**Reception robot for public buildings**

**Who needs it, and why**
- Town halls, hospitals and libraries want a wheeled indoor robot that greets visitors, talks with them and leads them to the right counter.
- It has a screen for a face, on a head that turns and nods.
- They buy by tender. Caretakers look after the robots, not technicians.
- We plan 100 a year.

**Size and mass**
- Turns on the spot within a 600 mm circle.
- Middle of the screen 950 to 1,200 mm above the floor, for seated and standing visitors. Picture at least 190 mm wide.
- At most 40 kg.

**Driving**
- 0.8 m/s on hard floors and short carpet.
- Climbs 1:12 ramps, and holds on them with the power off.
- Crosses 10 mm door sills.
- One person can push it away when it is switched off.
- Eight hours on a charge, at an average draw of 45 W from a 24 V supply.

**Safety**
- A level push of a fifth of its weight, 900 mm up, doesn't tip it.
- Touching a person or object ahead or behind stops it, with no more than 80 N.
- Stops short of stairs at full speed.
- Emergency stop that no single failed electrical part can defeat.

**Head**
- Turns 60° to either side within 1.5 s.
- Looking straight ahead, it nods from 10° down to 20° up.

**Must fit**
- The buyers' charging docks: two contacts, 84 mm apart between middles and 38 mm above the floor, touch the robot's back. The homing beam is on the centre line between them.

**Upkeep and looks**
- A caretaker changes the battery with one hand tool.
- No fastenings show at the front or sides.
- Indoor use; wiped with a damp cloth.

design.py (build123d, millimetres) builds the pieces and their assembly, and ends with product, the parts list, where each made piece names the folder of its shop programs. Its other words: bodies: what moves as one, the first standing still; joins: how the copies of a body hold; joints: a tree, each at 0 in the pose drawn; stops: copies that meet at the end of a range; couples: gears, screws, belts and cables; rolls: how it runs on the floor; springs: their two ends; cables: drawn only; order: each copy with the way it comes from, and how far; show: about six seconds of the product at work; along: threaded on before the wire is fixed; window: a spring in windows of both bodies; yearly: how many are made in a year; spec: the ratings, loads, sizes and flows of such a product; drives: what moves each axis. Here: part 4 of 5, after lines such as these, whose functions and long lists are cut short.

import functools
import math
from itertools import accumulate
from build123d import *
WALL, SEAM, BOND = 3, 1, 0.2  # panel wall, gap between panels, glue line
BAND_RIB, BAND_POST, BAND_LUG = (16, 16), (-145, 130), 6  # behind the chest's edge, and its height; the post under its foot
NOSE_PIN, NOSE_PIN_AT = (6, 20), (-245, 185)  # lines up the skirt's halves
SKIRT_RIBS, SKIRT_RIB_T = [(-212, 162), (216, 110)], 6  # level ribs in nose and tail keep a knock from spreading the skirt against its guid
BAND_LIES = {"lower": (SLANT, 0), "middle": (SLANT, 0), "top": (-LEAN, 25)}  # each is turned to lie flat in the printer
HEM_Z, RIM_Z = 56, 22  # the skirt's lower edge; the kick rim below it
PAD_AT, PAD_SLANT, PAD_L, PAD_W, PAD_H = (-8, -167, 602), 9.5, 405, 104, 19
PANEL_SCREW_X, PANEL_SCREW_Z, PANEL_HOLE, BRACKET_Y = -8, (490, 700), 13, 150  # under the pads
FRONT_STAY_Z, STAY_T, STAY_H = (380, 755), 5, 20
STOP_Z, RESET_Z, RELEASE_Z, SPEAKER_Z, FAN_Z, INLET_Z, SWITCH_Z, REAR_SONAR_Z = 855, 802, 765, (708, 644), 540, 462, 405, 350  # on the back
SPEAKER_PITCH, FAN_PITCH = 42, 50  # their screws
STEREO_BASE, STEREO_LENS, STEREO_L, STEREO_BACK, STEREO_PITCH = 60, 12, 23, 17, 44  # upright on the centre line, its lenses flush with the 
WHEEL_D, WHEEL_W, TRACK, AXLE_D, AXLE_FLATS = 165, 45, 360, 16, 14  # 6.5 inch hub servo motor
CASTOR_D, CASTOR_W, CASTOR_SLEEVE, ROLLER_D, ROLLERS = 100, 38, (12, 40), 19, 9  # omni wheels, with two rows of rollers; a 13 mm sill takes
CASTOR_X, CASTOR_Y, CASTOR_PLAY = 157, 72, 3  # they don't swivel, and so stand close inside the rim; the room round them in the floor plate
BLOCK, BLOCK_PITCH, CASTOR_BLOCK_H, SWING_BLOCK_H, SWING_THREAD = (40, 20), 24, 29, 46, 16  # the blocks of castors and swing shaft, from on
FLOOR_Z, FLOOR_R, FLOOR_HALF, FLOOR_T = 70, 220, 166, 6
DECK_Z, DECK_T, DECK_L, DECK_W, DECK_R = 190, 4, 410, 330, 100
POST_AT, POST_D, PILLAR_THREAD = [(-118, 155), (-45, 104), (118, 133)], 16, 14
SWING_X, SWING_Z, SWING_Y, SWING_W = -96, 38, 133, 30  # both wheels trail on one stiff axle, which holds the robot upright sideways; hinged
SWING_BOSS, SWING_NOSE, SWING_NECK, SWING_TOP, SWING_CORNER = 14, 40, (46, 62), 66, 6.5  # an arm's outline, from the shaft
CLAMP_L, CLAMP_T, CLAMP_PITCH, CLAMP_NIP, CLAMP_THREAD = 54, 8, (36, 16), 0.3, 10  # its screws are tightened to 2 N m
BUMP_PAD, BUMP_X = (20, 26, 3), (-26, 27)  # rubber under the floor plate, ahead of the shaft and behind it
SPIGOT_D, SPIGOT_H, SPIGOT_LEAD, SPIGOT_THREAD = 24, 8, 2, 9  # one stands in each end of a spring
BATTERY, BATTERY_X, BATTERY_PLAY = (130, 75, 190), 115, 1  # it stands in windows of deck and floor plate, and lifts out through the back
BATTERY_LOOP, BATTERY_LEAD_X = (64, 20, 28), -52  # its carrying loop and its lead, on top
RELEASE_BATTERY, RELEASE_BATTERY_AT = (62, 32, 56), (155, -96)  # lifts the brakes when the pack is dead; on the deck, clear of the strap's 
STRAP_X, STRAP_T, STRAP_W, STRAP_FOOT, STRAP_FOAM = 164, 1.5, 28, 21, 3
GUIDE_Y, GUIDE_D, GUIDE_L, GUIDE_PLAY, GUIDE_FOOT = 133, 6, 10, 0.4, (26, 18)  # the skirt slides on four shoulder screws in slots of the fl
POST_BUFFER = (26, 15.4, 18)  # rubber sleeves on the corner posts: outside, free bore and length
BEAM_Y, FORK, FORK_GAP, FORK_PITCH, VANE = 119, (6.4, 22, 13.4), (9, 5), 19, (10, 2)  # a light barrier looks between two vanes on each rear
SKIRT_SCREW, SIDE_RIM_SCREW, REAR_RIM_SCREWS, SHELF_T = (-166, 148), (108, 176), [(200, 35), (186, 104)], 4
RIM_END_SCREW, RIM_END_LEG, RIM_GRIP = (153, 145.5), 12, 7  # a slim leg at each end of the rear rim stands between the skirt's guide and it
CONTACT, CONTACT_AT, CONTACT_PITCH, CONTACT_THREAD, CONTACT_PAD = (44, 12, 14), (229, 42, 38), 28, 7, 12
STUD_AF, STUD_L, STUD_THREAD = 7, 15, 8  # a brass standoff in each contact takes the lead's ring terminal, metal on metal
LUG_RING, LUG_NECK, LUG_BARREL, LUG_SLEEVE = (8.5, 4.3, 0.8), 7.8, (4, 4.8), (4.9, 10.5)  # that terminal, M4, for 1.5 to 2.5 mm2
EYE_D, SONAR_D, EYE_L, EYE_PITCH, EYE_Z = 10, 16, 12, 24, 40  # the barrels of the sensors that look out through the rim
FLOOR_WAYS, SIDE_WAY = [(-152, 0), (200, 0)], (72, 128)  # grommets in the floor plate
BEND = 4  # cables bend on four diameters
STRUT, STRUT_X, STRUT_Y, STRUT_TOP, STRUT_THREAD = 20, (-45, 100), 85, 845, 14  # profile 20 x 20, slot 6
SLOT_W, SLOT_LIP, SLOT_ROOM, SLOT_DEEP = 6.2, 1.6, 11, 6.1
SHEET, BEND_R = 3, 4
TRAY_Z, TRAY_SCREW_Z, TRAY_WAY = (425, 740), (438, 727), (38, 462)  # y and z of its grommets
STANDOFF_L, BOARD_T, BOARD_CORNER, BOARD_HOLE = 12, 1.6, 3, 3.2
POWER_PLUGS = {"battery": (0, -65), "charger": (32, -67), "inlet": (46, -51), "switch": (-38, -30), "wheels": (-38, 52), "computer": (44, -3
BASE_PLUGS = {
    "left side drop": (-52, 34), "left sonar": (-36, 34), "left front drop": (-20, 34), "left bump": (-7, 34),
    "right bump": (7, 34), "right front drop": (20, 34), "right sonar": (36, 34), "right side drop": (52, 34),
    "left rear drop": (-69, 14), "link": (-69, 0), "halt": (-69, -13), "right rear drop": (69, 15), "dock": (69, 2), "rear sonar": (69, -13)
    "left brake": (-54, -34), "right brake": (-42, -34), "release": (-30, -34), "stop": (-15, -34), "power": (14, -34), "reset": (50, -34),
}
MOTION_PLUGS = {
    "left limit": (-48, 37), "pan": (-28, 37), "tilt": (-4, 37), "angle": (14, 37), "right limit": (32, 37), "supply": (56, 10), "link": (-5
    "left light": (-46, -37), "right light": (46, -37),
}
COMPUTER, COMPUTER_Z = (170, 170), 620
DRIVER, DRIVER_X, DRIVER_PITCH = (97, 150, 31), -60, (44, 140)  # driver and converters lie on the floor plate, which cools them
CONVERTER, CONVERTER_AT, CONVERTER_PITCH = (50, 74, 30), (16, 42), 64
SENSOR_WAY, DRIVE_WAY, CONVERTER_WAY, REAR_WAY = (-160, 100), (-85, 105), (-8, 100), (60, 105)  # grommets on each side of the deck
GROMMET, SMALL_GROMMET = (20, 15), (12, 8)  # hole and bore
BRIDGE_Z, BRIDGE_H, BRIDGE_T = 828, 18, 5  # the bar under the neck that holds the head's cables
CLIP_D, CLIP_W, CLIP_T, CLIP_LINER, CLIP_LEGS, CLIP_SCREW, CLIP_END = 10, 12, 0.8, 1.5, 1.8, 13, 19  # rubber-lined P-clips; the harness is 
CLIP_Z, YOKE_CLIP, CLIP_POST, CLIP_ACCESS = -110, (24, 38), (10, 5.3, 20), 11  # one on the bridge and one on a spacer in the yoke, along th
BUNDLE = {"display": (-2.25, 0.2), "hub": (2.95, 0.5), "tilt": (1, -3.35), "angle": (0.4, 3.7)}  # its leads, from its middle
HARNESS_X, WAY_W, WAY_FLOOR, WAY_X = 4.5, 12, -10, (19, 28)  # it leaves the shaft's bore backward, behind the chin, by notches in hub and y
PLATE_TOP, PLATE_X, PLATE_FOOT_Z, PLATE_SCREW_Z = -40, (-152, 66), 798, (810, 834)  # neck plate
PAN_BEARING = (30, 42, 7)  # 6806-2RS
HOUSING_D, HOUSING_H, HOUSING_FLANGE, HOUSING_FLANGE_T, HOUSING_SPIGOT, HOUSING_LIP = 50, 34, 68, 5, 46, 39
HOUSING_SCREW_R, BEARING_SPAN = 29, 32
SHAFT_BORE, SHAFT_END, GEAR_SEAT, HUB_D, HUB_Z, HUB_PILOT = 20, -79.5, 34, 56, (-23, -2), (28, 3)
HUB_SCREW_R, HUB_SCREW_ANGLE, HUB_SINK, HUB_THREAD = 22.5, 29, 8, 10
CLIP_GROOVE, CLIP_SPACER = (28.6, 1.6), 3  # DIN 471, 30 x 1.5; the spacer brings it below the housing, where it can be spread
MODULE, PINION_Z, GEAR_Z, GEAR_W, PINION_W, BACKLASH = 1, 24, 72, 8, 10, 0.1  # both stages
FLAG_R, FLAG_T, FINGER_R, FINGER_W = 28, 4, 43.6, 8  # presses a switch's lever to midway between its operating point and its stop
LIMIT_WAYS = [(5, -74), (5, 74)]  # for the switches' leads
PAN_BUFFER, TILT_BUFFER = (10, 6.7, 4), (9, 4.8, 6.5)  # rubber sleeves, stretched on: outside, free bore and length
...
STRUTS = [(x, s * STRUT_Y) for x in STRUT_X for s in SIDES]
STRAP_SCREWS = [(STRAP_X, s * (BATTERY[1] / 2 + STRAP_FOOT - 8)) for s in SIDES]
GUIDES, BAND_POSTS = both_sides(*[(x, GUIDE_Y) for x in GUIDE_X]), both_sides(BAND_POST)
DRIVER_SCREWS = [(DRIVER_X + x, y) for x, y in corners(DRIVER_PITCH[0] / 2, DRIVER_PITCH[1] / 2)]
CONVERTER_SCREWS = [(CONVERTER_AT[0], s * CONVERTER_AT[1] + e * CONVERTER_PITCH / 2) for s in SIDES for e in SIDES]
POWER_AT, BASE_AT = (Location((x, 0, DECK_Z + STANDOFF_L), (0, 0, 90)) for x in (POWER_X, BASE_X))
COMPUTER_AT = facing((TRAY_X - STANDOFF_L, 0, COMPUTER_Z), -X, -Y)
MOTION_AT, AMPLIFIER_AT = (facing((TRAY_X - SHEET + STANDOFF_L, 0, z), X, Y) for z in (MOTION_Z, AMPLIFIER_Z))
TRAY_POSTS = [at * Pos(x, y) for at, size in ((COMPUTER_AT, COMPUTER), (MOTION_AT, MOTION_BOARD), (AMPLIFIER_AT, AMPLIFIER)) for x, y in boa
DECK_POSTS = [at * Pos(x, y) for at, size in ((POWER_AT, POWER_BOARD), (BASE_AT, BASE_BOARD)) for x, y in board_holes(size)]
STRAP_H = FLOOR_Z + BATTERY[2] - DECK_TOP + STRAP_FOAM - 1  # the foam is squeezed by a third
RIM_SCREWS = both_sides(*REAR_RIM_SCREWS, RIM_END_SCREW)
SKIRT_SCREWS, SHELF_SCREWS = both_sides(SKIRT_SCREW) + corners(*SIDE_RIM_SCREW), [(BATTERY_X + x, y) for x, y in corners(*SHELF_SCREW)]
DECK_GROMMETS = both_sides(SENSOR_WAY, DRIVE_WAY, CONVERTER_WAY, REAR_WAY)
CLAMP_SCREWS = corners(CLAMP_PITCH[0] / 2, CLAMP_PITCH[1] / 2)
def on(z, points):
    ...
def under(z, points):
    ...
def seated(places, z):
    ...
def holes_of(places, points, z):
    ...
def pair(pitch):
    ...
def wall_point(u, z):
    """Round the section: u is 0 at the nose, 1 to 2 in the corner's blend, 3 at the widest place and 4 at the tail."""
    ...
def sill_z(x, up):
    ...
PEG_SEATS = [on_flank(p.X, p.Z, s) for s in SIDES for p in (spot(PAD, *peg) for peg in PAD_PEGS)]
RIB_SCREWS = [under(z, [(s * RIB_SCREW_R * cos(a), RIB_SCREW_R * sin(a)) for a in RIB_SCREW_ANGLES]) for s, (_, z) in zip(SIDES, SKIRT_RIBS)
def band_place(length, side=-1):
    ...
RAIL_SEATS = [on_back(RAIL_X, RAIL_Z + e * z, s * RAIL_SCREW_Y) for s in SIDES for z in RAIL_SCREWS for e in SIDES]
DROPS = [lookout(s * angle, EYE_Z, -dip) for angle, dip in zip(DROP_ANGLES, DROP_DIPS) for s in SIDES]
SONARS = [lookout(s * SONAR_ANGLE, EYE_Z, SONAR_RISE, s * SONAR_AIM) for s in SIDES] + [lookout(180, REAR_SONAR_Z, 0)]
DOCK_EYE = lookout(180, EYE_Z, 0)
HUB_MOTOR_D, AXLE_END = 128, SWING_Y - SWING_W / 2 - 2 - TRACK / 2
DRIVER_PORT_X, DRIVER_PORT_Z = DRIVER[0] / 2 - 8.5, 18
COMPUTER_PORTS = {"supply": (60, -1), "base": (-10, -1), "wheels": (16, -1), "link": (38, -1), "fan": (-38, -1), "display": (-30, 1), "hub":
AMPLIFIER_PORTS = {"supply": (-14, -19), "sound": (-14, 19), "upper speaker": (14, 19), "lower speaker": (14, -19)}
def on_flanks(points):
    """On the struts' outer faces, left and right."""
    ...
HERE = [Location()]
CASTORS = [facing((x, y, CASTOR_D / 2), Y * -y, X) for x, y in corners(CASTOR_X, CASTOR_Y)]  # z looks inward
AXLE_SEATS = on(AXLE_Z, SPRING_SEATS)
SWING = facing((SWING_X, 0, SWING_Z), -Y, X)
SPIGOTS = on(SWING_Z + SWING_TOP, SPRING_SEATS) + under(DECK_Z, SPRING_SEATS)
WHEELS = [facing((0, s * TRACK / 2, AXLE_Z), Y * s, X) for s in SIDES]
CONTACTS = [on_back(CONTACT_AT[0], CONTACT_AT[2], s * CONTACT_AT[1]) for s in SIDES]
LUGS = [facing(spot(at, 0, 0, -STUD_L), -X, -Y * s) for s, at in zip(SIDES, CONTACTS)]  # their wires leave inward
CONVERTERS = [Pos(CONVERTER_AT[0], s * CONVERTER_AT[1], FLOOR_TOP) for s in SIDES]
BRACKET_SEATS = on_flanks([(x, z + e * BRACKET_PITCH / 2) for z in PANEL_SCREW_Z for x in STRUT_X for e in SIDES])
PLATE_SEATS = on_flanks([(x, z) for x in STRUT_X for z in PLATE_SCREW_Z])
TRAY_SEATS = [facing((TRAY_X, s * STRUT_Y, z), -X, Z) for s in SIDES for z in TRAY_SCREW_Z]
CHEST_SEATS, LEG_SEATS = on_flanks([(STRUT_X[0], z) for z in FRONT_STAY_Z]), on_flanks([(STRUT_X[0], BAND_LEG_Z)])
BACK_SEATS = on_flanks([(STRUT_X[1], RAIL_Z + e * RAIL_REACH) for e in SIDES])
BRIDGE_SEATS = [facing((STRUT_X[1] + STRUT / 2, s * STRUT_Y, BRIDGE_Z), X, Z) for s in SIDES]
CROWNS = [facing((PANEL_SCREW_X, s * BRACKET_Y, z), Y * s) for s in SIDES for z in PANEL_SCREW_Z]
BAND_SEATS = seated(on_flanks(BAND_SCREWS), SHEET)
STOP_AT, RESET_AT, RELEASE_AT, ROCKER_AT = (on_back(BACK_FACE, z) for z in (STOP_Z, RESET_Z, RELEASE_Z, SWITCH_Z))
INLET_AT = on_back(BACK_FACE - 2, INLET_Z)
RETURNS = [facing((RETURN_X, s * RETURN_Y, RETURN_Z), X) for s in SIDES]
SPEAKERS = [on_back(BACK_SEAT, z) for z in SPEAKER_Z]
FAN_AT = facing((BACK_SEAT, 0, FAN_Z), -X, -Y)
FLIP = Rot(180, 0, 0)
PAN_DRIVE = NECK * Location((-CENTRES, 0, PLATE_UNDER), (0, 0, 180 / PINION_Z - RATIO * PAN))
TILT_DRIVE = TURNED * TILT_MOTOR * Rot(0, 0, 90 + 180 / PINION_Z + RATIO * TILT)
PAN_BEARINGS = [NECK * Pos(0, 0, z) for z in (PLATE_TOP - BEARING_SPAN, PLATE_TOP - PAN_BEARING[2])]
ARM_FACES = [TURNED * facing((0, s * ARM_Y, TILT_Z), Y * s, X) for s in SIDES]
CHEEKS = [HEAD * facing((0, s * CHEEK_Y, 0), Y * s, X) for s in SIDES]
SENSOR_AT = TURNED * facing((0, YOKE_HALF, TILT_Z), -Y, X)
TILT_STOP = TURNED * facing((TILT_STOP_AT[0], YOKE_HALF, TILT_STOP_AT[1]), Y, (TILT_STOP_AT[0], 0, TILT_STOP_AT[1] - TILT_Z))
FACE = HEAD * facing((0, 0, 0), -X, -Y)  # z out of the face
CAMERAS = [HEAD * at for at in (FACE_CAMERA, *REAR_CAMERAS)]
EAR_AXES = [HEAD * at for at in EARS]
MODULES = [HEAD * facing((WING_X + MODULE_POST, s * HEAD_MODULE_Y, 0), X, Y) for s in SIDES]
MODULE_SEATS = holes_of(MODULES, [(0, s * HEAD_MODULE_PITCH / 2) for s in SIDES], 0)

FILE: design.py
WING_SEATS = [HEAD * facing((WING_X, y, z), X) for y, z in corners(*WING_SCREW)]
EAR_SEATS = holes_of(EAR_AXES, [(EAR_SCREW[0], s * EAR_SCREW[1]) for s in SIDES], EAR_FLOOR)
MIRROR_PAD = facing((PAD_AT[0], -PAD_AT[1], PAD_AT[2]), Y, (sin(PAD_SLANT), 0, cos(PAD_SLANT)))

AT = {
    # chassis
    "Floor plate": [Pos(0, 0, FLOOR_Z)],
    "Castor block": on(FLOOR_Z, corners(CASTOR_X, CASTOR_BLOCK_Y)),
    "Castor sleeve": CASTORS,
    "Castor wheel": CASTORS,
    "Castor axle screw": seated(CASTORS, CASTOR_SLEEVE[1] / 2),
    "Castor screw": under(FLOOR_Z - CASTOR_BLOCK_H, CASTOR_HOLES),
    "Post": on(FLOOR_TOP, PILLARS) + on(DECK_TOP, BAND_POSTS),
    "Post buffer": on(FLOOR_TOP, both_sides(*POST_AT[::2])),
    "Floor screw": under(FLOOR_Z, PILLARS),
    "Bump pad": under(FLOOR_Z, both_sides(*[(SWING_X + x, SWING_Y) for x in BUMP_X])),
    "Swing block": [facing((SWING_X, s * SWING_BLOCK_Y, FLOOR_Z), Z, X * s) for s in SIDES],
    "Swing bush": [facing((SWING_X, s * (SWING_BLOCK_Y + BLOCK[1] / 2), SWING_Z), Y * s) for s in SIDES],
    "Swing block screw": on(FLOOR_TOP, SWING_HOLES),
    "Swing shaft": [facing(SWING.position, Y, Z)],
    "Swing arm": [SWING * Pos(0, 0, -s * SWING_Y - SWING_W / 2) for s in SIDES],
    "Swing pin": under(SWING_Z - SWING_BOSS, both_sides((SWING_X, SWING_Y))),
    "Spring spigot": SPIGOTS,
    "Spigot screw": seated(SPIGOTS, SPIGOT_H),
    "Spigot nut": on(DECK_TOP, SPRING_SEATS),
    "Suspension spring": SPIGOTS[:2],
    "Axle clamp": seated(AXLE_SEATS, -AXLE_FLATS / 2 - CLAMP_T),
    "Clamp screw": [at * FLIP for at in holes_of(AXLE_SEATS, CLAMP_SCREWS, -AXLE_FLATS / 2 - CLAMP_T)],
    "Hub motor stator": WHEELS,
    "Hub motor rotor": WHEELS,
    "Tyre": WHEELS,
    "Battery": [Pos(BATTERY_X, 0, FLOOR_Z)],
    "Battery shelf": [Pos(BATTERY_X, 0, FLOOR_Z - SHEET)],
    "Shelf screw": under(FLOOR_Z - SHEET, SHELF_SCREWS),
    "Battery pad": [Pos(STRAP_X, 0, DECK_TOP + STRAP_H - STRAP_FOAM)],
    "Battery strap": [Pos(STRAP_X, 0, DECK_TOP)],
    "Strap screw": on(DECK_TOP + STRAP_T, STRAP_SCREWS),
    "Strap nut": under(DECK_Z, STRAP_SCREWS),
    "Floor grommet": on(FLOOR_TOP, FLOOR_WAYS + both_sides(SIDE_WAY)),
    "Drop sensor": DROPS,
    "Sonar": SONARS,
    "Dock receiver": [DOCK_EYE],
    "Sensor screw": [at * FLIP for at in holes_of([*DROPS, *SONARS, DOCK_EYE], pair(EYE_PITCH), -BOARD_T)],
    "Bumper sensor": FORKS,
    "Bumper sensor screw": holes_of(FORKS, FORK_HOLES, SHEET),
    "Bumper spring": RETURNS,
    # deck and torso frame
    "Deck": [Pos(0, 0, DECK_Z)],
    "Deck screw": on(DECK_TOP, PILLARS),
    "Post washer": on(DECK_TOP + POST_L + BAND_LUG, BAND_POSTS),
    "Post screw": under(DECK_Z, BAND_POSTS) + on(DECK_TOP + POST_L + BAND_LUG + POST_WASHER[2], BAND_POSTS),
    "Deck grommet": on(DECK_TOP, DECK_GROMMETS),
    "Deck standoff": seated(DECK_POSTS, -STANDOFF_L),
    "Release battery": [Pos(*RELEASE_BATTERY_AT, DECK_TOP)],
    "Power board": [POWER_AT],
    "Base board": [BASE_AT],
    "Deck board screw": seated(DECK_POSTS, BOARD_T),
    "Wheel driver": [Pos(DRIVER_X, 0, FLOOR_TOP)],
    "Driver screw": on(FLOOR_TOP + 4, DRIVER_SCREWS),
    "Converter": CONVERTERS,
    "Converter screw": on(FLOOR_TOP + 3, CONVERTER_SCREWS),
    "Strut": on(DECK_TOP, STRUTS),
    "Strut screw": under(DECK_Z, STRUTS),
    "Strut pin": seated(on_flanks([(x, z) for x in STRUT_X for z in PIN_Z]), SHEET),
    "Slot nut": seated(BRACKET_SEATS + PLATE_SEATS + TRAY_SEATS + CHEST_SEATS + LEG_SEATS + BACK_SEATS + BRIDGE_SEATS, -SLOT_LIP),
    "Shell bracket": [facing((sum(STRUT_X) / 2, s * STRUT_FACE, z), Y * s, X) for s in SIDES for z in PANEL_SCREW_Z],
    "Bracket nut": [at * FLIP for at in seated(CROWNS, -SHEET)],
    "Bracket screw": seated(BRACKET_SEATS, SHEET),
    "Back rail": [facing((STRUT_X[1], s * STRUT_FACE, RAIL_Z), Y * s, X) for s in SIDES],
    "Back rail nut": [at * FLIP for at in seated(RAIL_SEATS, -SHEET)],
    "Back rail screw": seated(BACK_SEATS, SHEET),
    "Tray": [facing((TRAY_X, 0, sum(TRAY_Z) / 2), -X, -Y)],
    "Tray screw": seated(TRAY_SEATS, SHEET),
    "Tray standoff": seated(TRAY_POSTS, -STANDOFF_L),
    "Tray grommet": [facing((TRAY_X, s * TRAY_WAY[0], TRAY_WAY[1]), X) for s in SIDES],
    "Computer": [COMPUTER_AT],
    "Motion board": [MOTION_AT],
    "Amplifier": [AMPLIFIER_AT],
    "Board screw": seated(TRAY_POSTS, BOARD_T),
    "Cable bridge": HERE,
    "Bridge screw": seated(BRIDGE_SEATS, BRIDGE_T),
    "Cable clip": CLIPS,
    "Cable clip liner": CLIPS,
    "Clip insert": [CLIP_AT * Pos(CLIP_SCREW, 0)],
    "Clip washer": holes_of(CLIPS, [(CLIP_SCREW, 0)], CLIP_LEGS),
    "Clip screw": holes_of(CLIPS[:1], [(CLIP_SCREW, 0)], CLIP_LEGS + CLIP_WASHER[2]),
    # pan axis
    "Neck plate": [NECK],
    "Neck plate nut": [at * FLIP for at in seated(BAND_SEATS, -SHEET) + holes_of([NECK], COVER_SCREWS, PLATE_UNDER)],
    "Neck plate grommet": holes_of([NECK], LIMIT_WAYS, PLATE_TOP),
    "Neck plate screw": seated(PLATE_SEATS, SHEET),
    "Pan housing": [NECK],
    "Pan bearing inner ring": PAN_BEARINGS,
    "Pan bearing outer ring": PAN_BEARINGS,
    "Bearing spacer": seated(PAN_BEARINGS[:1], PAN_BEARING[2]),
    "Bearing retainer": seated([NECK], PLATE_TOP),
    "Housing screw": [NECK * at for at in under(PLATE_UNDER - HOUSING_FLANGE_T, HOUSING_SCREWS)],
    "Pan motor": [NECK * PAN_MOTOR],
    "Pan motor shaft": [PAN_DRIVE],
    "Pan pinion": seated([PAN_DRIVE], GEAR_UNDER - 1 - PLATE_UNDER),

    "Pan motor screw": holes_of([NECK * PAN_MOTOR], PAN_MOTOR_HOLES, SHEET),
    "Limit switch": [NECK * at for at in LIMITS],
    "Limit switch lever": [NECK * at for at in LIMITS],
    "Limit switch screw": holes_of([NECK], LIMIT_SCREWS, RETAINER_TOP + SWITCH_T),
    "Pan stop screw": holes_of([NECK], PAN_STOPS, RETAINER_TOP),
    "Pan buffer": holes_of([NECK], PAN_STOPS, RETAINER_TOP),
    "Pan shaft": [TURNED],
    "Pan gear": seated([TURNED], GEAR_UNDER),
    "Pan flag": seated([TURNED], GEAR_UNDER - FLAG_T),
    "Pan gear screw": holes_of([TURNED], GEAR_SCREWS, HUB_Z[1] - HUB_SINK),
    "Clip spacer": seated([TURNED], PLATE_TOP - BEARING_SPAN - CLIP_SPACER),
    "Circlip": seated([TURNED], PLATE_TOP - BEARING_SPAN - CLIP_SPACER - 1.5),
    # tilt axis
    "Collar": [TURNED],
    "Neck socket": [TURNED],
    "Collar insert": holes_of([TURNED], COLLAR_SCREWS, HUB_Z[1]),
    "Collar screw": holes_of([TURNED], COLLAR_SCREWS, YOKE_TOP),
    "Yoke base": seated([TURNED], HUB_Z[1]),
    "Yoke screw": holes_of([TURNED], YOKE_SCREWS, YOKE_TOP - YOKE_SINK),
    "Motor arm": [TURNED * facing((0, -YOKE_HALF, 0), -Y, X)],
    "Sensor arm": [TURNED * facing((0, ARM_Y, 0), -Y, X)],
    "Arm screw": [TURNED * facing((e * ARM_SCREW_X, s * ARM_Y, HUB_Z[1] + YOKE_T / 2), Y * s) for s in SIDES for e in SIDES],
    "Arm dowel": [TURNED * facing((e * DOWEL_X, s * (ARM_Y - DOWEL[1]), HUB_Z[1] + YOKE_T / 2), Y * s) for s in SIDES for e in SIDES],
    "Tilt bearing inner ring": seated(ARM_FACES, -TILT_BEARING[2]),
    "Tilt bearing outer ring": seated(ARM_FACES, -TILT_BEARING[2]),
    "Tilt motor": [TURNED * TILT_MOTOR],
    "Tilt motor shaft": [TILT_DRIVE],
    "Tilt pinion": seated([TILT_DRIVE], CHEEK_Y + 0.5 - PINION_W - YOKE_HALF - REBATE),
    "Tilt motor screw": holes_of([TURNED * TILT_MOTOR], WORM_HOLES, ARM_T - REBATE),
    "Angle sensor": [SENSOR_AT],
    "Angle sensor screw": holes_of([SENSOR_AT], pair(SENSOR_PITCH), 2),
    "Tilt stop pin": seated([TILT_STOP], STOP_PIN[1]),
    "Tilt buffer": seated([TILT_STOP], CHEEK_Y + (SHEET - TILT_BUFFER[2]) / 2 - YOKE_HALF),
    "Yoke clip post": holes_of(CLIPS[1:], [(CLIP_SCREW, 0)], -CLIP_POST[2]),
    "Yoke clip screw": holes_of(CLIPS[1:], [(CLIP_SCREW, 0)], CLIP_LEGS + CLIP_WASHER[2]),
    "Cheek": CHEEKS,
    "Tilt gear": seated(CHEEKS[:1], -GEAR_W),
    "Thread-locked gear screw": holes_of(CHEEKS[:1], TILT_GEAR_SCREWS, SHEET),
    "Pivot": seated(CHEEKS, SHEET),
    "Pivot screw": holes_of(CHEEKS, PIVOT_SCREWS, SHEET + PIVOT_T),
    "Sensor magnet": seated(ARM_FACES[1:], -TILT_BEARING[2] - PIVOT_NOSE[1]),
    # head
    "Face frame": [HEAD],
    "Lens tape": seated([FACE], -FACE_X),
    "Face lens": seated([FACE], TAPE_T - FACE_X),
    "Face surround": [HEAD],
    "Wing insert": WING_SEATS,
    "Wing screw": seated(WING_SEATS, SHEET),
    "Display gasket": seated([FACE], -MASK_BACK - GASKET_T),
    "Display": seated([FACE], -DISPLAY_FRONT),
    "Microphone": holes_of([FACE], MICS, -FACE_X - MIC_H),
    "Camera": CAMERAS,
    "Camera screw": [at * FLIP for at in holes_of(CAMERAS, pair(CAMERA_PITCH), -CAMERA_L - BOARD_T)],
    "Speech module": MODULES[:1],
    "USB hub": MODULES[1:],
    "Module standoff": seated(MODULE_SEATS, -MODULE_POST),
    "Module screw": seated(MODULE_SEATS, 3.5),
    "Head shell": [HEAD],
    "Camera mount": CAMERAS[1:],
    "Ear cup": EAR_AXES,
    "Ear insert": EAR_SEATS,
    "Ear screw": seated(EAR_SEATS, HEAD_WALL),
    "Ear lamp": seated(EAR_AXES, LAMP_Z - BOARD_T),
    "Ear panel": EAR_AXES,
    "Ear light": EAR_AXES,
    "Ear cap": EAR_AXES,
    # body
    **{f"{side} {piece}": HERE for side in ("Left", "Right") for piece in ("shell", "skirt rail", "band foot", "tail rib", "light", "LED strip", "side panel", "side rail", "rim")},
    **{f"{side} {length} band": [band_place(length, s)] for s, side in zip(SIDES, ("Left", "Right")) for length in BAND_LIES},
    "Left pad": [PAD * PAD_ASKEW.inverse()],
    "Right pad": [MIRROR_PAD * PAD_ASKEW],
    "Pad grommet": PEG_SEATS,
    "Nose pin": [facing((NOSE_PIN_AT[0], -NOSE_PIN[1] / 2, NOSE_PIN_AT[1]), Y)],
    "Rib insert": seated(RIB_SCREWS[0] + RIB_SCREWS[1], -SKIRT_RIB_T),
    "Rib screw": RIB_SCREWS[0] + RIB_SCREWS[1],
    "Guide insert": under(FLOOR_TOP + GUIDE_L - FLOOR_T - GUIDE_PLAY, GUIDES),
    "Guide screw": under(FLOOR_TOP + GUIDE_L - FLOOR_T - GUIDE_PLAY, GUIDES),
    "Skirt insert": under(HEM_Z, SKIRT_SCREWS),
    "Skirt screw": under(HEM_Z - SEAM - SHELF_T, SKIRT_SCREWS),
    "Band screw": seated(BAND_SEATS, 4),
    "Band leg screw": seated(LEG_SEATS, STAY_T + 0.05),
    "Side panel screw": seated(CROWNS, 4),
    "Chest panel": [CHEST],
    "Lower stay": [CHEST],
    "Upper stay": [CHEST],
    "Chest screw": seated(CHEST_SEATS, STAY_T + 0.05),
    "Stereo camera": [CHEST * STEREO],
    "Stereo camera screw": [at * FLIP for at in holes_of([CHEST * STEREO], [(0, s * STEREO_PITCH / 2) for s in SIDES], -STAY_T)],
    "Shoulder cover": [NECK],
    "Cover screw": holes_of([NECK], COVER_SCREWS, PLATE_TOP + 4),
    "Upper back panel": HERE,
    "Lower back panel": HERE,
    "Back panel screw": seated(RAIL_SEATS, 4),
    **{f"Emergency stop {part}": [STOP_AT] for part in ("body", "head", "nut", "contacts")},
    **{f"Reset {part}": [RESET_AT] for part in ("body", "button", "nut")},
    **{f"Release {part}": [RELEASE_AT] for part in ("body", "button", "nut")},
    "Main switch": [ROCKER_AT],
    "Main switch rocker": [ROCKER_AT],
    "Charging inlet": [INLET_AT],
    "Charging inlet nut": [INLET_AT],
    "Loudspeaker": SPEAKERS,
    "Loudspeaker screw": [at * FLIP for at in holes_of(SPEAKERS, corners(SPEAKER_PITCH / 2, SPEAKER_PITCH / 2), -0.8)],
    "Fan frame": [FAN_AT],
    "Fan rotor": [FAN_AT],
    "Fan screw": holes_of([FAN_AT], corners(FAN_PITCH / 2, FAN_PITCH / 2), 15),
    "Bumper": HERE,
    "Rear rim": HERE,
    "Rim screw": under(FLOOR_Z - RIM_GRIP, RIM_SCREWS),
    "Charge contact": CONTACTS,
    "Contact washer": [at * FLIP for at in holes_of(CONTACTS, pair(CONTACT_PITCH), -4)],
    "Contact screw": [at * FLIP for at in holes_of(CONTACTS, pair(CONTACT_PITCH), -4 - CONTACT_WASHER[2])],
    "Terminal standoff": seated(LUGS, -STUD_L),
    "Ring terminal": LUGS,
    "Ring terminal sleeve": LUGS,
    "Terminal washer": seated(LUGS, LUG_RING[2]),
    "Terminal screw": seated(LUGS, LUG_RING[2] + SPRING_WASHER[2]),
}


# ================================================================ parts list; screws into metal threads carry a dry locking patch
def made(folder, material, finish):
    return {"folder": folder, "material": material, "finish": finish}


def unit(name, material, finish, grams, threads=None, **more):
    return {"bought": name, "material": material, "finish": finish, "grams": grams, **({"threads": threads} if threads else {}), **more}


def thread(d, points, z0, z1, pitch=None, male=False):
    return [{"male": male, "d": d, "pitch": pitch or PITCH[d], "from": [x, y, z0], "to": [x, y, z1]} for x, y in points]


def grommet(size, t, grams):
    return unit(f"rubber grommet for a {size[0]} mm hole, {size[0]} x {size[1]}, {t} mm panel", "rubber", "black rubber", grams, flexible=True)


def sleeve(size, grams=0.3):
    return unit("rubber sleeve {} x {} x {}".format(*size), "rubber", "black rubber", grams)


STEEL, STAINLESS, BRASS = "mild steel S235", "stainless steel 303", "brass C360"
ALUMINIUM, SHEET_ALLOY = "aluminium 6061-T6", "aluminium 5052-H32"
GREY, WHITE = "#9a9a96 paint", "#ecedef paint"
CASTOR = "omni wheel 100 x 38, two rows of rubber rollers, on two ball bearings with an 8 mm bore, 30 kg"
P_CLIP = "P-clip 10 mm, band 12 wide, rubber-lined steel, M5"
RING_TERMINAL = "crimp ring terminal M4, blue, 1.5-2.5 mm2"
INLET = "GX aviation connector, 16 mm panel socket, 2 pins, 125 V, 7 A"
HUB_MOTOR = "brushless hub servo motor 6.5 inch, 24 V 150 W, 5 N m, with encoder, tyre and spring-applied brake of 3 N m"
GEAR_MOTOR = "gear motor 37 mm, 12 V, 35 rpm, 0.7 N m, encoder"
WORM_MOTOR = "self-locking worm gear motor 58 x 40 x 33, 12 V, 30 rpm, 1.8 N m"
BALL_BEARING = "ball bearing 6806-2RS, 30 x 42 x 7"
MICROSWITCH = "lever microswitch 20 x 10 x 6.4, 5 A, with solder tags"
STOP_BUTTON = "emergency stop with 40 mm mushroom head for a 22 mm hole, 2 NC, 3 A"
PUSH_BUTTON = "stainless momentary push button for a 16 mm hole, 3 A"
ROCKER = "snap-in rocker switch for a 23 mm hole, 24 V DC 20 A"
FAN = "axial fan 60 x 60 x 15, 12 V, 28 m3/h"
LED_STRIP = unit("flexible LED strip 5 V 1 W, 110 mm, self-adhesive", "silicone", "white plastic", 4)

PIECES = {
    # chassis
    "Floor plate": made("floor_plate", STEEL, "zinc steel"),
    "Castor block": made("castor_block", ALUMINIUM, "aluminium"),
    "Castor sleeve": unit(CASTOR, "steel", "steel", 20),
    "Castor wheel": unit(CASTOR, "pa6", "dark grey plastic", 270),
    "Castor axle screw": {"bought": "ISO4762 M8x60"},
    "Castor screw": {"bought": "ISO4762 M6x35"},
    "Post": made("post", ALUMINIUM, "aluminium"),
    "Post buffer": sleeve(POST_BUFFER, 7),
    "Floor screw": {"bought": "ISO4762 M6x16"},
    "Bump pad": made("bump_pad", "rubber", "black rubber"),
    "Swing block": made("swing_block", ALUMINIUM, "aluminium"),
    "Swing bush": unit("flanged plain bush 15 x 17 x 17, flange 23, plastic", "filled pa6 with solid lubricant", "dark grey plastic", 1.5),
    "Swing block screw": {"bought": "ISO4762 M6x20"},
    "Swing shaft": made("swing_shaft", STAINLESS, "stainless steel"),
    "Swing arm": made("swing_arm", ALUMINIUM, "aluminium"),
    "Swing pin": unit("slotted spring pin ISO 8752 5 x 28, heavy duty, 17.54 kN", "spring steel", "oiled spring steel", 2.6),
    "Spring spigot": made("spring_spigot", "acetal (POM)", "white plastic"),
    "Spigot screw": {"bought": "ISO4762 M4x16"},
    "Spigot nut": {"bought": "CLINCH M4"},
    "Suspension spring": made("spring", "spring steel", "zinc steel"),
    "Axle clamp": made("axle_clamp", STEEL, "zinc steel"),
    "Clamp screw": {"bought": "ISO4762 M5x16"},
    "Hub motor stator": unit(HUB_MOTOR, "steel", "steel", 1800),
    "Hub motor rotor": unit(HUB_MOTOR, "aluminium", "dark grey paint", 1150),
    "Tyre": unit(HUB_MOTOR, "rubber", "black rubber", 400),
    "Battery": unit("lithium-ion battery pack 24 V 20 Ah, with protection board, thermistor, carrying loop and a 300 mm lead with XT60 plug", "plastic", "blue plastic", 2900),
    "Battery pad": made("battery_pad", "foam", "black foam"),
    "Battery strap": made("battery_strap", "steel DC01", "zinc steel"),
    "Strap screw": unit("knurled thumb screw DIN 464 M4 x 8, with collar, head 16 x 9.5", "mild steel", "zinc steel", 8, thread(4, [(0, 0)], 0, -8, male=True)),
    "Strap nut": {"bought": "CLINCH M4"},
    "Battery shelf": made("battery_shelf", STEEL, "zinc steel"),
    "Shelf screw": {"bought": "ISO7380 M5x8"},
    "Floor grommet": grommet(GROMMET, FLOOR_T, 2.6),
    "Drop sensor": unit("time-of-flight distance switch 5 V, 500 mm, 140 Hz, with an NPN output that conducts while it sees the floor", "plastic", "black plastic", 4),
    "Sonar": unit("ultrasonic range sensor 5 V, 40 kHz, 0.15 to 4 m, pulse output", "plastic", "black plastic", 6),
    "Dock receiver": unit("infrared receiver module for the dock's homing beams, 5 V, 38 kHz", "plastic", "black plastic", 4),
    "Sensor screw": {"bought": "TAPPING 2.9x9.5"},
    "Bumper sensor": unit("slotted optical sensor 5 V, T-shaped, 5 mm gap, with an NPN output that conducts while its beam is clear", "pbt", "black plastic", 3),
    "Bumper sensor screw": {"bought": "ISO7380 M3x8"},
    "Bumper spring": made("bumper_spring", "spring steel", "zinc steel"),
    # deck and torso frame
    "Deck": made("deck", SHEET_ALLOY, "aluminium"),
    "Deck screw": {"bought": "ISO4762 M6x16"},
    "Post washer": unit("large washer ISO7093 M6, 18 x 1.6, zinc steel", "mild steel", "zinc steel", 2.8),
    "Post screw": {"bought": "ISO4762 M6x16"},
    "Deck grommet": grommet(GROMMET, DECK_T, 2.3),
    "Deck standoff": {"bought": "STANDOFF M3x12"},
    "Release battery": unit("lithium-ion battery pack 24 V 0.8 Ah, seven 14500 cells, with protection board, lead and adhesive pad", "plastic", "blue plastic", 170),
    "Power board": made("power_board", "FR4", "green plastic"),
    "Base board": made("base_board", "FR4", "green plastic"),
    "Deck board screw": {"bought": "ISO7380 M3x6"},
    "Wheel driver": unit("two-channel servo driver for hub motors, 24 V, 15 A each, RS-485, with quick-stop input", "aluminium", "black paint", 430),
    "Driver screw": {"bought": "ISO7380 M4x10"},
    "Converter": unit("DC-DC converter 24 V to 12 V, 10 A", "aluminium", "aluminium", 140),
    "Converter screw": {"bought": "ISO7380 M4x8"},
    "Strut": made("strut", "aluminium 6063-T6", "aluminium"),
    "Strut screw": {"bought": "ISO4762 M5x16"},
    "Strut pin": unit("slotted spring pin ISO 8752 4 x 16, heavy duty", "spring steel", "oiled spring steel", 1),
    "Slot nut": unit("slot nut with sprung ball for profile 20, slot 6, M5, steel", "mild steel", "zinc steel", 2.4, thread(5, [(0, 0)], 1.3, -3.1)),
    "Shell bracket": made("shell_bracket", SHEET_ALLOY, "aluminium"),
    "Bracket nut": {"bought": "CLINCH M4"},
    "Bracket screw": {"bought": "ISO7380 M5x8"},
    "Back rail": made("back_rail", SHEET_ALLOY, "aluminium"),
    "Back rail nut": {"bought": "CLINCH M4"},
    "Back rail screw": {"bought": "ISO7380 M5x8"},
    "Tray": made("tray", SHEET_ALLOY, "aluminium"),
    "Tray screw": {"bought": "ISO7380 M5x8"},
    "Tray standoff": {"bought": "STANDOFF M3x12"},
    "Tray grommet": grommet(GROMMET, SHEET, 2.1),
    "Computer": unit("computer module on a 170 x 170 carrier board, with heat sink and fan, 12 V 15 W", "FR4", "dark grey plastic", 380),
    "Motion board": made("motion_board", "FR4", "green plastic"),
    "Amplifier": unit("class D amplifier module 12 V, 2 x 5 W", "FR4", "blue plastic", 35),
    "Board screw": {"bought": "ISO7380 M3x6"},
    "Cable bridge": made("cable_bridge", "PA12", "white plastic"),
    "Bridge screw": {"bought": "ISO7380 M5x10"},
    "Cable clip": unit(P_CLIP, "zinc steel", "zinc steel", 5.4),
    "Cable clip liner": unit(P_CLIP, "rubber", "black rubber", 1.1, flexible=True),
    "Clip insert": {"bought": "INSERT M5x8"},
    "Clip washer": {"bought": "ISO7089 M5"},
    "Clip screw": {"bought": "ISO7380 M5x10"},
    # pan axis
    "Neck plate": made("neck_plate", SHEET_ALLOY, "aluminium"),
    "Neck plate nut": {"bought": "CLINCH M4"},
    "Neck plate grommet": grommet(SMALL_GROMMET, SHEET, 1),
    "Neck plate screw": {"bought": "ISO7380 M5x8"},
    "Pan housing": made("pan_housing", ALUMINIUM, "aluminium"),
    "Pan bearing inner ring": unit(BALL_BEARING, "steel", "steel", 9),
    "Pan bearing outer ring": unit(BALL_BEARING, "steel", "steel", 17),
    "Bearing spacer": made("bearing_spacer", ALUMINIUM, "aluminium"),
    "Bearing retainer": made("bearing_retainer", STEEL, "zinc steel"),
    "Housing screw": {"bought": "ISO4762 M4x12"},
    "Pan motor": unit(GEAR_MOTOR, "steel", "zinc steel", 175, thread(3, PAN_MOTOR_HOLES, 0, -4)),
    "Pan motor shaft": unit(GEAR_MOTOR, "steel", "steel", 7),
    "Pan pinion": made("pan_pinion", BRASS, "brass"),
    "Pan motor screw": {"bought": "ISO7380 M3x6"},
    "Limit switch": unit(MICROSWITCH, "pbt", "black plastic", 1.6),
    "Limit switch lever": unit(MICROSWITCH, "stainless steel 301", "stainless steel", 0.15),
    "Limit switch screw": {"bought": "ISO4762 M2x10"},
    "Pan stop screw": {"bought": "ISO4762 M4x6"},
    "Pan buffer": sleeve(PAN_BUFFER),
    "Pan shaft": made("pan_shaft", ALUMINIUM, "aluminium"),
    "Pan gear": made("pan_gear", "acetal (POM)", "white plastic"),
    "Pan flag": made("pan_flag", STEEL, "zinc steel"),
    "Pan gear screw": {"bought": "ISO4762 M4x25"},
    "Clip spacer": made("clip_spacer", ALUMINIUM, "aluminium"),
    "Circlip": unit("shaft circlip DIN 471 30 x 1.5, groove 28.6 x 1.6", "spring steel", "blackened steel", 3.2, flexible=True),
    # tilt axis
    "Collar": made("collar", "PA12", "gloss black paint"),
    "Neck socket": made("neck_socket", "PA12", WHITE),
    "Collar insert": {"bought": "INSERT M3x5"},
    "Collar screw": {"bought": "ISO4762 M3x16"},
    "Yoke base": made("yoke_base", ALUMINIUM, "aluminium"),
    "Yoke screw": {"bought": "ISO4762 M4x16"},
    "Motor arm": made("motor_arm", ALUMINIUM, "aluminium"),
    "Sensor arm": made("sensor_arm", ALUMINIUM, "aluminium"),
    "Arm screw": {"bought": "ISO4762 M5x16"},
    "Arm dowel": {"bought": "ISO2338 4x16"},
    "Tilt bearing inner ring": {"bought": "BEARING 608"},
    "Tilt bearing outer ring": {"bought": "BEARING 608"},
    "Tilt motor": unit(WORM_MOTOR, "zinc alloy", "zinc steel", 390, thread(4, WORM_HOLES, 0, -6)),
    "Tilt motor shaft": unit(WORM_MOTOR, "steel", "steel", 19),
    "Tilt pinion": made("tilt_pinion", BRASS, "brass"),
    "Tilt motor screw": {"bought": "ISO7380 M4x8"},
    "Angle sensor": unit("absolute magnetic angle encoder 5 V, 12 bit", "plastic", "black plastic", 5),
    "Angle sensor screw": {"bought": "ISO7380 M3x6"},
    "Tilt stop pin": unit("slotted spring pin ISO 8752 5 x 24, heavy duty, 17.54 kN", "spring steel", "oiled spring steel", 2.2),
    "Tilt buffer": sleeve(TILT_BUFFER),
    "Yoke clip post": unit("aluminium round spacer M5 x 20, plain, outside 10", "aluminium", "aluminium", 3),
    "Yoke clip screw": {"bought": "ISO4762 M5x30"},
    "Cheek": made("cheek", SHEET_ALLOY, "aluminium"),
    "Tilt gear": made("tilt_gear", "aluminium 7075-T6", "aluminium"),
    "Thread-locked gear screw": {"bought": "ISO4762 M4x10"},
    "Pivot": made("pivot", STAINLESS, "stainless steel"),
    "Pivot screw": {"bought": "ISO7380 M3x6"},
    "Sensor magnet": unit("encoder magnet 6 x 2.5, neodymium, magnetised across its diameter", "neodymium", "nickel", 0.5),
    # head
    "Face frame": made("face_frame", "PA12", "black paint"),
    "Lens tape": made("lens_tape", "foam", "black foam"),
    "Face lens": made("face_lens", "acrylic", "#4c4c52 clear"),
    "Face surround": made("face_surround", "PA12", WHITE),
    "Wing insert": {"bought": "INSERT M3x5"},
    "Wing screw": {"bought": "ISO4762 M3x8"},
    "Display gasket": made("display_gasket", "foam", "black foam"),
    "Display": unit("10.1 inch LCD display 1280 x 800, outline 228.6 x 143.1, 12 V 6 W, with driver board", "glass", "#55555c plastic", 330),
    "Microphone": unit("electret microphone, 9.7 mm, with two leads", "aluminium", "black", 0.6),
    "Camera": unit("USB board camera 5 V, M12 lens", "plastic", "dark grey plastic", 9),
    "Camera screw": {"bought": "TAPPING 2.9x9.5"},
    "Speech module": unit("four-microphone speech module, USB 5 V, with two lamp outputs", "plastic", "black plastic", 22),
    "USB hub": unit("four-port USB hub module 5 V", "plastic", "black plastic", 20),
    "Module standoff": {"bought": "STANDOFF M3x6"},
    "Module screw": {"bought": "ISO7380 M3x8"},
    "Head shell": made("head_shell", "PA6", WHITE),
    "Camera mount": made("camera_mount", "PA12", "white plastic"),
    "Ear cup": made("ear_cup", "PA12", "white plastic"),
    "Ear insert": {"bought": "INSERT M3x5"},
    "Ear screw": {"bought": "ISO4762 M3x8"},
    "Ear lamp": unit("LED disc 42 mm, 5 V 0.5 W", "FR4", "white plastic", 3),
    "Ear panel": made("ear_panel", "PA12", WHITE),
    "Ear light": made("ear_light", "resin", "clear"),
    "Ear cap": made("ear_cap", "PA12", WHITE),
    # body
    "Left shell": made("left_shell", "ABS", GREY),
    "Left band foot": made("left_band_foot", "PA12", GREY),
    "Left lower band": made("left_lower_band", "PA12", GREY),
    "Left middle band": made("left_middle_band", "PA12", GREY),
    "Left top band": made("left_top_band", "PA12", GREY),
    "Left skirt rail": made("left_skirt_rail", "PA12", "black plastic"),
    "Left tail rib": made("left_tail_rib", "PA12", "black plastic"),
    "Left light": made("left_light", "resin", "clear"),
    "Left LED strip": LED_STRIP,
    "Left side panel": made("left_side_panel", "ABS", GREY),
    "Left side rail": made("left_side_rail", "PA12", "white plastic"),
    "Left pad": made("left_pad", "PA12", GREY),
    "Left rim": made("left_rim", "PA12", GREY),
    "Right shell": made("right_shell", "ABS", GREY),
    "Right band foot": made("right_band_foot", "PA12", GREY),
    "Right lower band": made("right_lower_band", "PA12", GREY),
    "Right middle band": made("right_middle_band", "PA12", GREY),
    "Right top band": made("right_top_band", "PA12", GREY),
    "Right skirt rail": made("right_skirt_rail", "PA12", "black plastic"),
    "Right tail rib": made("right_tail_rib", "PA12", "black plastic"),
    "Right light": made("right_light", "resin", "clear"),
    "Right LED strip": LED_STRIP,
    "Right side panel": made("right_side_panel", "ABS", GREY),
    "Right side rail": made("right_side_rail", "PA12", "white plastic"),
    "Right pad": made("right_pad", "PA12", GREY),
    "Right rim": made("right_rim", "PA12", GREY),
    "Pad grommet": grommet(SMALL_GROMMET, WALL, 1),
    "Nose pin": {"bought": "ISO2338 6x20"},
    "Rib insert": {"bought": "INSERT M4x8"},
    "Rib screw": {"bought": "ISO4762 M4x12"},
    "Guide insert": {"bought": "INSERT M5x8"},
    "Guide screw": unit("shoulder screw 6 x 10, M5, ISO 7379, 12.9", "alloy steel", "blackened steel", 6, thread(5, [(0, 0)], -2.4, -9.5, male=True)),
    "Skirt insert": {"bought": "INSERT M4x8"},
    "Skirt screw": {"bought": "ISO4762 M4x12"},
    "Band screw": {"bought": "ISO4762 M4x10"},
    "Band leg screw": {"bought": "ISO7380 M5x10"},
    "Side panel screw": {"bought": "ISO4762 M4x10"},
    "Chest panel": made("chest_panel", "ABS", GREY),
    "Lower stay": made("lower_stay", "PA12", "white plastic"),
    "Upper stay": made("upper_stay", "PA12", "white plastic"),
    "Chest screw": {"bought": "ISO7380 M5x10"},
    "Stereo camera": unit("USB stereo camera 5 V, base 60 mm, with 160 degree lenses", "aluminium", "black plastic", 45, thread(3, [(0, s * STEREO_PITCH / 2) for s in SIDES], 0, 6)),
    "Stereo camera screw": {"bought": "ISO4762 M3x10"},
    "Shoulder cover": made("shoulder_cover", "PA12", GREY),
    "Cover screw": {"bought": "ISO4762 M4x10"},
    "Upper back panel": made("upper_back_panel", "PA12", GREY),
    "Lower back panel": made("lower_back_panel", "PA12", GREY),
    "Back panel screw": {"bought": "ISO4762 M4x10"},
    "Emergency stop body": unit(STOP_BUTTON, "pa6", "black plastic", 14, thread(22, [(0, 0)], -13, -0.5, 1.5, True)),
    "Emergency stop head": unit(STOP_BUTTON, "pa6", "red plastic", 14),
    "Emergency stop nut": unit(STOP_BUTTON, "pa6", "grey plastic", 4, thread(22, [(0, 0)], -9, -3, 1.5)),
    "Emergency stop contacts": unit(STOP_BUTTON, "pa6", "grey plastic", 28),
    **{f"{use} body": unit(PUSH_BUTTON, "stainless steel 304", "stainless steel", 14, thread(16, [(0, 0)], 0, -15, 1, True)) for use in ("Reset", "Release")},
    **{f"{use} button": unit(PUSH_BUTTON, "stainless steel 304", "stainless steel", 2.3) for use in ("Reset", "Release")},
    **{f"{use} nut": unit(PUSH_BUTTON, "brass", "nickel", 2.4, thread(16, [(0, 0)], -3, -6, 1)) for use in ("Reset", "Release")},
    "Main switch": unit(ROCKER, "pa6", "black plastic", 6),
    "Main switch rocker": unit(ROCKER, "pc", "black plastic", 2.5),
    "Charging inlet": unit(INLET, "zinc alloy", "nickel", 11.7, thread(16, [(0, 0)], 0, 11.5, 1, True)),
    "Charging inlet nut": unit(INLET, "brass", "nickel", 1.4, thread(16, [(0, 0)], 2, 4, 1)),
    "Loudspeaker": unit("loudspeaker with a 52 mm square frame, 4 ohm, 5 W", "zinc steel", "black paint", 106),
    "Loudspeaker screw": {"bought": "TAPPING 2.9x9.5"},
    "Fan frame": unit(FAN, "pbt", "black plastic", 25),
    "Fan rotor": unit(FAN, "pbt", "dark grey plastic", 17),
    "Fan screw": {"bought": "TAPPING 2.9x25"},
    "Bumper": made("bumper", "PA12", GREY),
    "Rear rim": made("rear_rim", "PA12", GREY),
    "Rim screw": {"bought": "ISO4762 M4x12"},
    "Charge contact": made("charge_contact", BRASS, "nickel"),
    "Contact washer": {"bought": "ISO7089 M3"},
    "Contact screw": {"bought": "ISO4762 M3x10"},
    "Terminal standoff": unit("male-female hexagon standoff M4 x 15 + 8, 7 across flats, brass", "brass", "brass", 5.41, thread(4, [(0, 0)], -1.5 * PITCH[4], -STUD_THREAD, male=True) + thread(4, [(0, 0)], STUD_L, STUD_L - STUD_THREAD)),
    "Ring terminal": unit(RING_TERMINAL, "copper, tinned", "tin", 0.74),
    "Ring terminal sleeve": unit(RING_TERMINAL, "pvc", "blue plastic", 0.09),
    "Terminal washer": unit("spring lock washer M4, DIN 127 B, 4.1 x 7.6 x 0.9", "zinc steel", "zinc steel", 0.19),
    "Terminal screw": {"bought": "ISO7380 M4x8"},
}


# ================================================================ harness
def lead(d, *way, finish="black rubber"):
    """A cable in straight runs and round bends; a body's name among the points says what carries those that follow."""
    body, stations = "frame", []
    for item in way:
        if isinstance(item, str):
            body = item
        else:
            stations.append((body, Vector(item)))
    runs = [(b - a).normalized() for (_, a), (_, b) in zip(stations, stations[1:])]
    points = [(*stations[0], runs[0])]
    for (body, corner), before, after in zip(stations[1:], runs, runs[1:]):
        leg = BEND * d * tan(before.get_angle(after) / 2)
        points += [(body, corner - before * leg, before), (body, corner + after * leg, after)] if leg > 1 else [(body, corner, after)]
    points.append((*stations[-1], runs[-1]))
    return {"d": d, "finish": finish, "through": [[body, rounded(p), rounded(t)] for body, p, t in points]}


def rounded(vector):
    return [round(v, 3) for v in vector]


def plug(place, point, stand):
    """The last two points of a lead that comes square onto a face."""
    return [spot(place, point[0], point[1], point[2] + stand), spot(place, *point)]


def power_plug(name, stand=55):
    return plug(POWER_AT, (*POWER_PLUGS[name], BOARD_T), stand)


def motion_plug(name, stand):
    return plug(MOTION_AT, (*MOTION_PLUGS[name], BOARD_T), stand)

def amplifier_plug(name, stand=30):
    return plug(AMPLIFIER_AT, (*AMPLIFIER_PORTS[name], BOARD_T + 10), stand)


def driver_plug(y, stand):
    return plug(AT["Wheel driver"][0], (DRIVER_PORT_X, y, DRIVER_PORT_Z), stand)


def converter_plug(side, y, stand):
    return plug(CONVERTERS[side], (5 - CONVERTER[0] / 2, y, CONVERTER[2]), stand)


def module_plug(side, y, z, stand):
    return plug(MODULES[side], (y, z, HEAD_MODULE[2]), stand)


def from_computer(name, z):
    """Out of a socket, and up or down to z."""
    x, edge = COMPUTER_PORTS[name]
    start = spot(COMPUTER_AT, x, edge * COMPUTER[1] / 2, BOARD_T + 5.5)
    return [start, (start.X, start.Y, z)]


def from_motion_board(name, stand, z):
    """Out of a socket, and up or down to z."""
    corner, end = motion_plug(name, stand)
    return [end, corner, (corner.X, corner.Y, z)]


def up_the_neck(name, low):
    """Through the clip on the bridge, the hollow pan shaft and the clip in the yoke."""
    (x, y), (back, high) = BUNDLE[name], YOKE_CLIP
    side, mitre = YOKE_HALF - CLIP_POST[2] - CLIP_AXIS, x * 0.3
    return [spot(TURNED, x, y, low), spot(TURNED, x, y, CLIP_Z + 15), "neck", spot(TURNED, HARNESS_X + x, y, PLATE_TOP), spot(TURNED, HARNESS_X + x, y, WAY_FLOOR + 2 - mitre),
            spot(TURNED, back + x, side + y, high - 15 - mitre)]


def over_the_clip(name, z):
    x, y = BUNDLE[name]
    return spot(TURNED, YOKE_CLIP[0] + x, YOKE_HALF - CLIP_POST[2] - CLIP_AXIS + y, z)


def in_head(*points):
    return [spot(HEAD, *p) for p in points]


def from_camera(k, stand):
    return plug(CAMERAS[k] * FLIP, (0, 0, CAMERA_L + 5), stand)[::-1]


def through(way, side, off, *heights):
    """Upright through one of the grommets of deck or floor plate, so far off its middle."""
    return [(way[0] + off[0], side * (way[1] + off[1]), z) for z in heights]


def from_eye(at, stand):
    return plug(at * FLIP, (0, 0, BOARD_T + 4), stand)[::-1]


def onto_base_board(name, z):
    """At this height to a socket, and down into it."""
    return plug(BASE_AT, (*BASE_PLUGS[name], BOARD_T), z - BASE_AT.position.Z - BOARD_T)


def down_the_back(x, y, top, z, name):
    """Beside the battery's way out; the long way round lets the panel be laid aside."""
    return [(x, y, top), (x, y, z), (-70, y, z), *onto_base_board(name, z)]


def base_leads():
    """Battery, switches, converters, wheels, charger, and the sensors round the rim."""
    outlet, ground, earth = spot(AT["Battery"][0], BATTERY_LEAD_X, 0, BATTERY[2]), AT["Deck board screw"][2], AT["Converter screw"][3]
    front, rear = FLOOR_WAYS
    cables = [
        lead(6.5, outlet, outlet + Z * 110, (-5, 0, 370), (-5, 0, 300), *power_plug("battery", 50), finish="red rubber"),
        lead(2.5, spot(ground, 2.5, 0, 0.5), spot(ground, 22, 0, 0.5), (48, 92, 216), *through(REAR_WAY, 1, (-4, -2), 216, 150), spot(earth, 0, 3, 60), spot(earth, 0, 3, 1), finish="green plastic"),
        lead(5, spot(ROCKER_AT, 0, 0, -24), spot(ROCKER_AT, 0, 0, -60), (115, -48, 405), (70, -48, 330), (20, -44, 400), *power_plug("switch", 150), finish="red rubber"),
        lead(4, *plug(INLET_AT * FLIP, (0, 0, 12), 45)[::-1], (120, 52, INLET_Z), (70, 52, 320), (10, 40, 380), *power_plug("inlet", 130), finish="red rubber"),
        lead(5, *power_plug("base", 20)[::-1], (-88, 14, 250), (-117.5, 14, 282), (-147, 14, 250), *onto_base_board("power", 224)),
        lead(2.5, *[spot(AT["Release battery"][0], -15, RELEASE_BATTERY[1] / 2 + out, 23.6) for out in (0, 13)], (60, -67, 217.6), *power_plug("release", 14), finish="red rubber"),
        lead(6, *power_plug("wheels")[::-1], *through(DRIVE_WAY, -1, (2.5, -2.5), 258.6, 160), *driver_plug(-16, 66), finish="red rubber"),
        lead(4.5, *power_plug("computer")[::-1], *through(CONVERTER_WAY, 1, (0, -3.5), 258.6, 176), *converter_plug(0, 15, 70), finish="red rubber"),
        lead(4.5, *power_plug("neck")[::-1], *through(DRIVE_WAY, 1, (2.5, -2.5), 258.6, 140), (-70, 30, 140), *converter_plug(1, -20, 34), finish="red rubber"),
        lead(5, *from_computer("supply", 410), (-24, -64, 375), *through(CONVERTER_WAY, -1, (-3, 0), 330, 146), *converter_plug(0, -3, 40), finish="red rubber"),
        lead(3.5, *converter_plug(0, -18, 26)[::-1], (-14, -82, 132), *through(CONVERTER_WAY, -1, (3.5, 2), 132, 620), *amplifier_plug("supply", 55), finish="red rubber"),
        lead(5, *converter_plug(1, 12, 40)[::-1], *through(CONVERTER_WAY, 1, (0, 3.5), 146, 470), *motion_plug("supply", 50), finish="red rubber"),
        lead(4, *from_computer("wheels", 420), *through(DRIVE_WAY, -1, (-3.5, -2), 330, 126), *driver_plug(16, 32)),
        lead(4, *from_computer("base", 400), *onto_base_board("link", 350)),
        lead(2.5, *onto_base_board("halt", 246)[::-1], *through(DRIVE_WAY, -1, (-2.5, 4), 246, 112), (-66, -40, 112), *driver_plug(-26, 18)),
        lead(5, *plug(STOP_AT * FLIP, (5, 12, 47), 26)[::-1], *down_the_back(132, -60, 790, 300, "stop")),
        lead(3, *plug(RELEASE_AT * FLIP, (-4, 0, 32), 28)[::-1], *down_the_back(143, -66, 735, 288, "release")),
        lead(3, *plug(RESET_AT * FLIP, (4, 0, 32), 28)[::-1], *down_the_back(143, 62, 745, 300, "reset")),
        lead(2.5, *from_eye(SONARS[2], 30), *down_the_back(132, 68, REAR_SONAR_Z, 288, "rear sonar")),
        lead(2.5, *from_eye(DOCK_EYE, 15.5), *through(rear, 1, (0, 0), 150), (190, 60, 150), *through(REAR_WAY, 1, (0, 4.5), 150, 238), (60, 60, 238), (-112, 60, 238), *onto_base_board("dock", 238)),
    ]
    for k, (s, side) in enumerate(zip(SIDES, ("left", "right"))):
        lug, fork, axle = spot(LUGS[k], LUG_NECK + LUG_BARREL[1] - 1, 0, LUG_BARREL[0] / 2), spot(FORKS[k], 0, -15, FORK[2]), spot(WHEELS[k], 0, 0, AXLE_END)
        cables += [
            lead(6.5, "axle", axle + X * 2, (2, s * 88, AXLE_Z), "frame", (2, s * 88, 165), *driver_plug(s * 40, 71)),
            lead(2.5, "axle", axle - X * 4, (-4, s * 102, AXLE_Z), "frame", (-22, s * 112, 125), (-45, s * 120, 150), *through(DRIVE_WAY, s, (2.5, 4), 150, 222), (-100, s * 62, 268), *onto_base_board(f"{side} brake", 240 + 2 * s)),
            lead(3, lug, (lug.X, s * 15, lug.Z), *through(rear, s, (3, 3.5), 44, 170), (190, s * 60, 170), *through(REAR_WAY, s, (4, -1), 170, 276),
                 *[p + Y * 2.5 * s for p in power_plug("charger", 72.4)], finish=("red rubber", "black rubber")[k]),
            lead(2.5, *from_eye(DROPS[4 + k], 8), *through(SIDE_WAY, s, (0, 0), 46, 130), *through(REAR_WAY, s, (-4, 3), 165, 228), (50, s * 66, 228),
                 (-112, s * 64, 228), (-160, s * 61, 228), *onto_base_board(f"{side} rear drop", 228)),
            lead(2.5, fork, fork + Z * 50, *through(REAR_WAY, s, (-2, -4), 140, 256), (40, s * 70, 256), *onto_base_board(f"{side} bump", 256)),
            lead(2.5, "skirt", *from_eye(DROPS[2 + k], 12), (-129, s * 173, 66), (-131, s * 180, 100), "frame", (-136, s * 170, 135), *through(SENSOR_WAY, s, (-3, 3), 135, 224), *onto_base_board(f"{side} side drop", 224)),
            lead(2.5, "skirt", *from_eye(SONARS[k], 9), (-140, s * 156, 34), (-135, s * 173, 66), (-135, s * 184, 100), "frame", (-138, s * 174, 150), *through(SENSOR_WAY, s, (3, 3), 150, 232), *onto_base_board(f"{side} sonar", 236)),
            lead(2.5, "skirt", *from_eye(DROPS[k], 14), "frame", (-180, s * 28, 40), *through(front, s, (0, 3.5), 40, 160), *through(SENSOR_WAY, s, (3, -3), 160, 242), *onto_base_board(f"{side} front drop", 246)),
        ]
    return cables


def torso_leads():
    """The lights' leads hang in loops, so that a side panel can be held off."""
    cables = [
        lead(4, *from_computer("link", TRAY_WAY[1]), (15, -TRAY_WAY[0], TRAY_WAY[1]), *motion_plug("link", 60)),
        lead(2.5, *from_computer("fan", TRAY_WAY[1]), (20, *TRAY_WAY), (60, 50, 400), (120, 56, 470), spot(FAN_AT, 0, -60, 7.5), spot(FAN_AT, 0, -30, 7.5)),
        lead(3, *from_computer("sound", 756), (-10, -55, 756), *amplifier_plug("sound", 24)),
        lead(4, *from_computer("stereo", 730), spot(CHEST * STEREO, 55, -25, 6), spot(CHEST * STEREO, 12, -25, 6)),
        lead(4, *from_motion_board("pan", 90, 740), *plug(NECK * PAN_MOTOR * FLIP, (0, PAN_MOTOR_OFF + 11, 66.8), 30)),
    ]
    for k, (s, side) in enumerate(zip(SIDES, ("left", "right"))):
        strip, limit = wall_point(3 * s, sill_z(0, 2)) - Y * s * 9, NECK * LIMITS[k]
        cables += [
            lead(2.5, *from_motion_board(f"{side} light", 22, 420), (20, s * 118, 350), (20, s * 118, 215), (strip.X, s * 160, 215), (strip.X, s * 180, strip.Z), strip),
            lead(2.5, *from_motion_board(f"{side} limit", 22, 640), spot(NECK, 5, 55 * s, -190), spot(NECK, *LIMIT_WAYS[k], PLATE_UNDER - 25), spot(NECK, *LIMIT_WAYS[k], RETAINER_TOP + 7), spot(limit, 0.8, -9, SWITCH_T / 2)),
            lead(3, *amplifier_plug(("upper speaker", "lower speaker")[k], 30)[::-1], (60, 45, SPEAKER_Z[k] - 70), spot(SPEAKERS[k], 45, 0, -19.5), spot(SPEAKERS[k], 19, 0, -19.5)),
        ]
    return cables
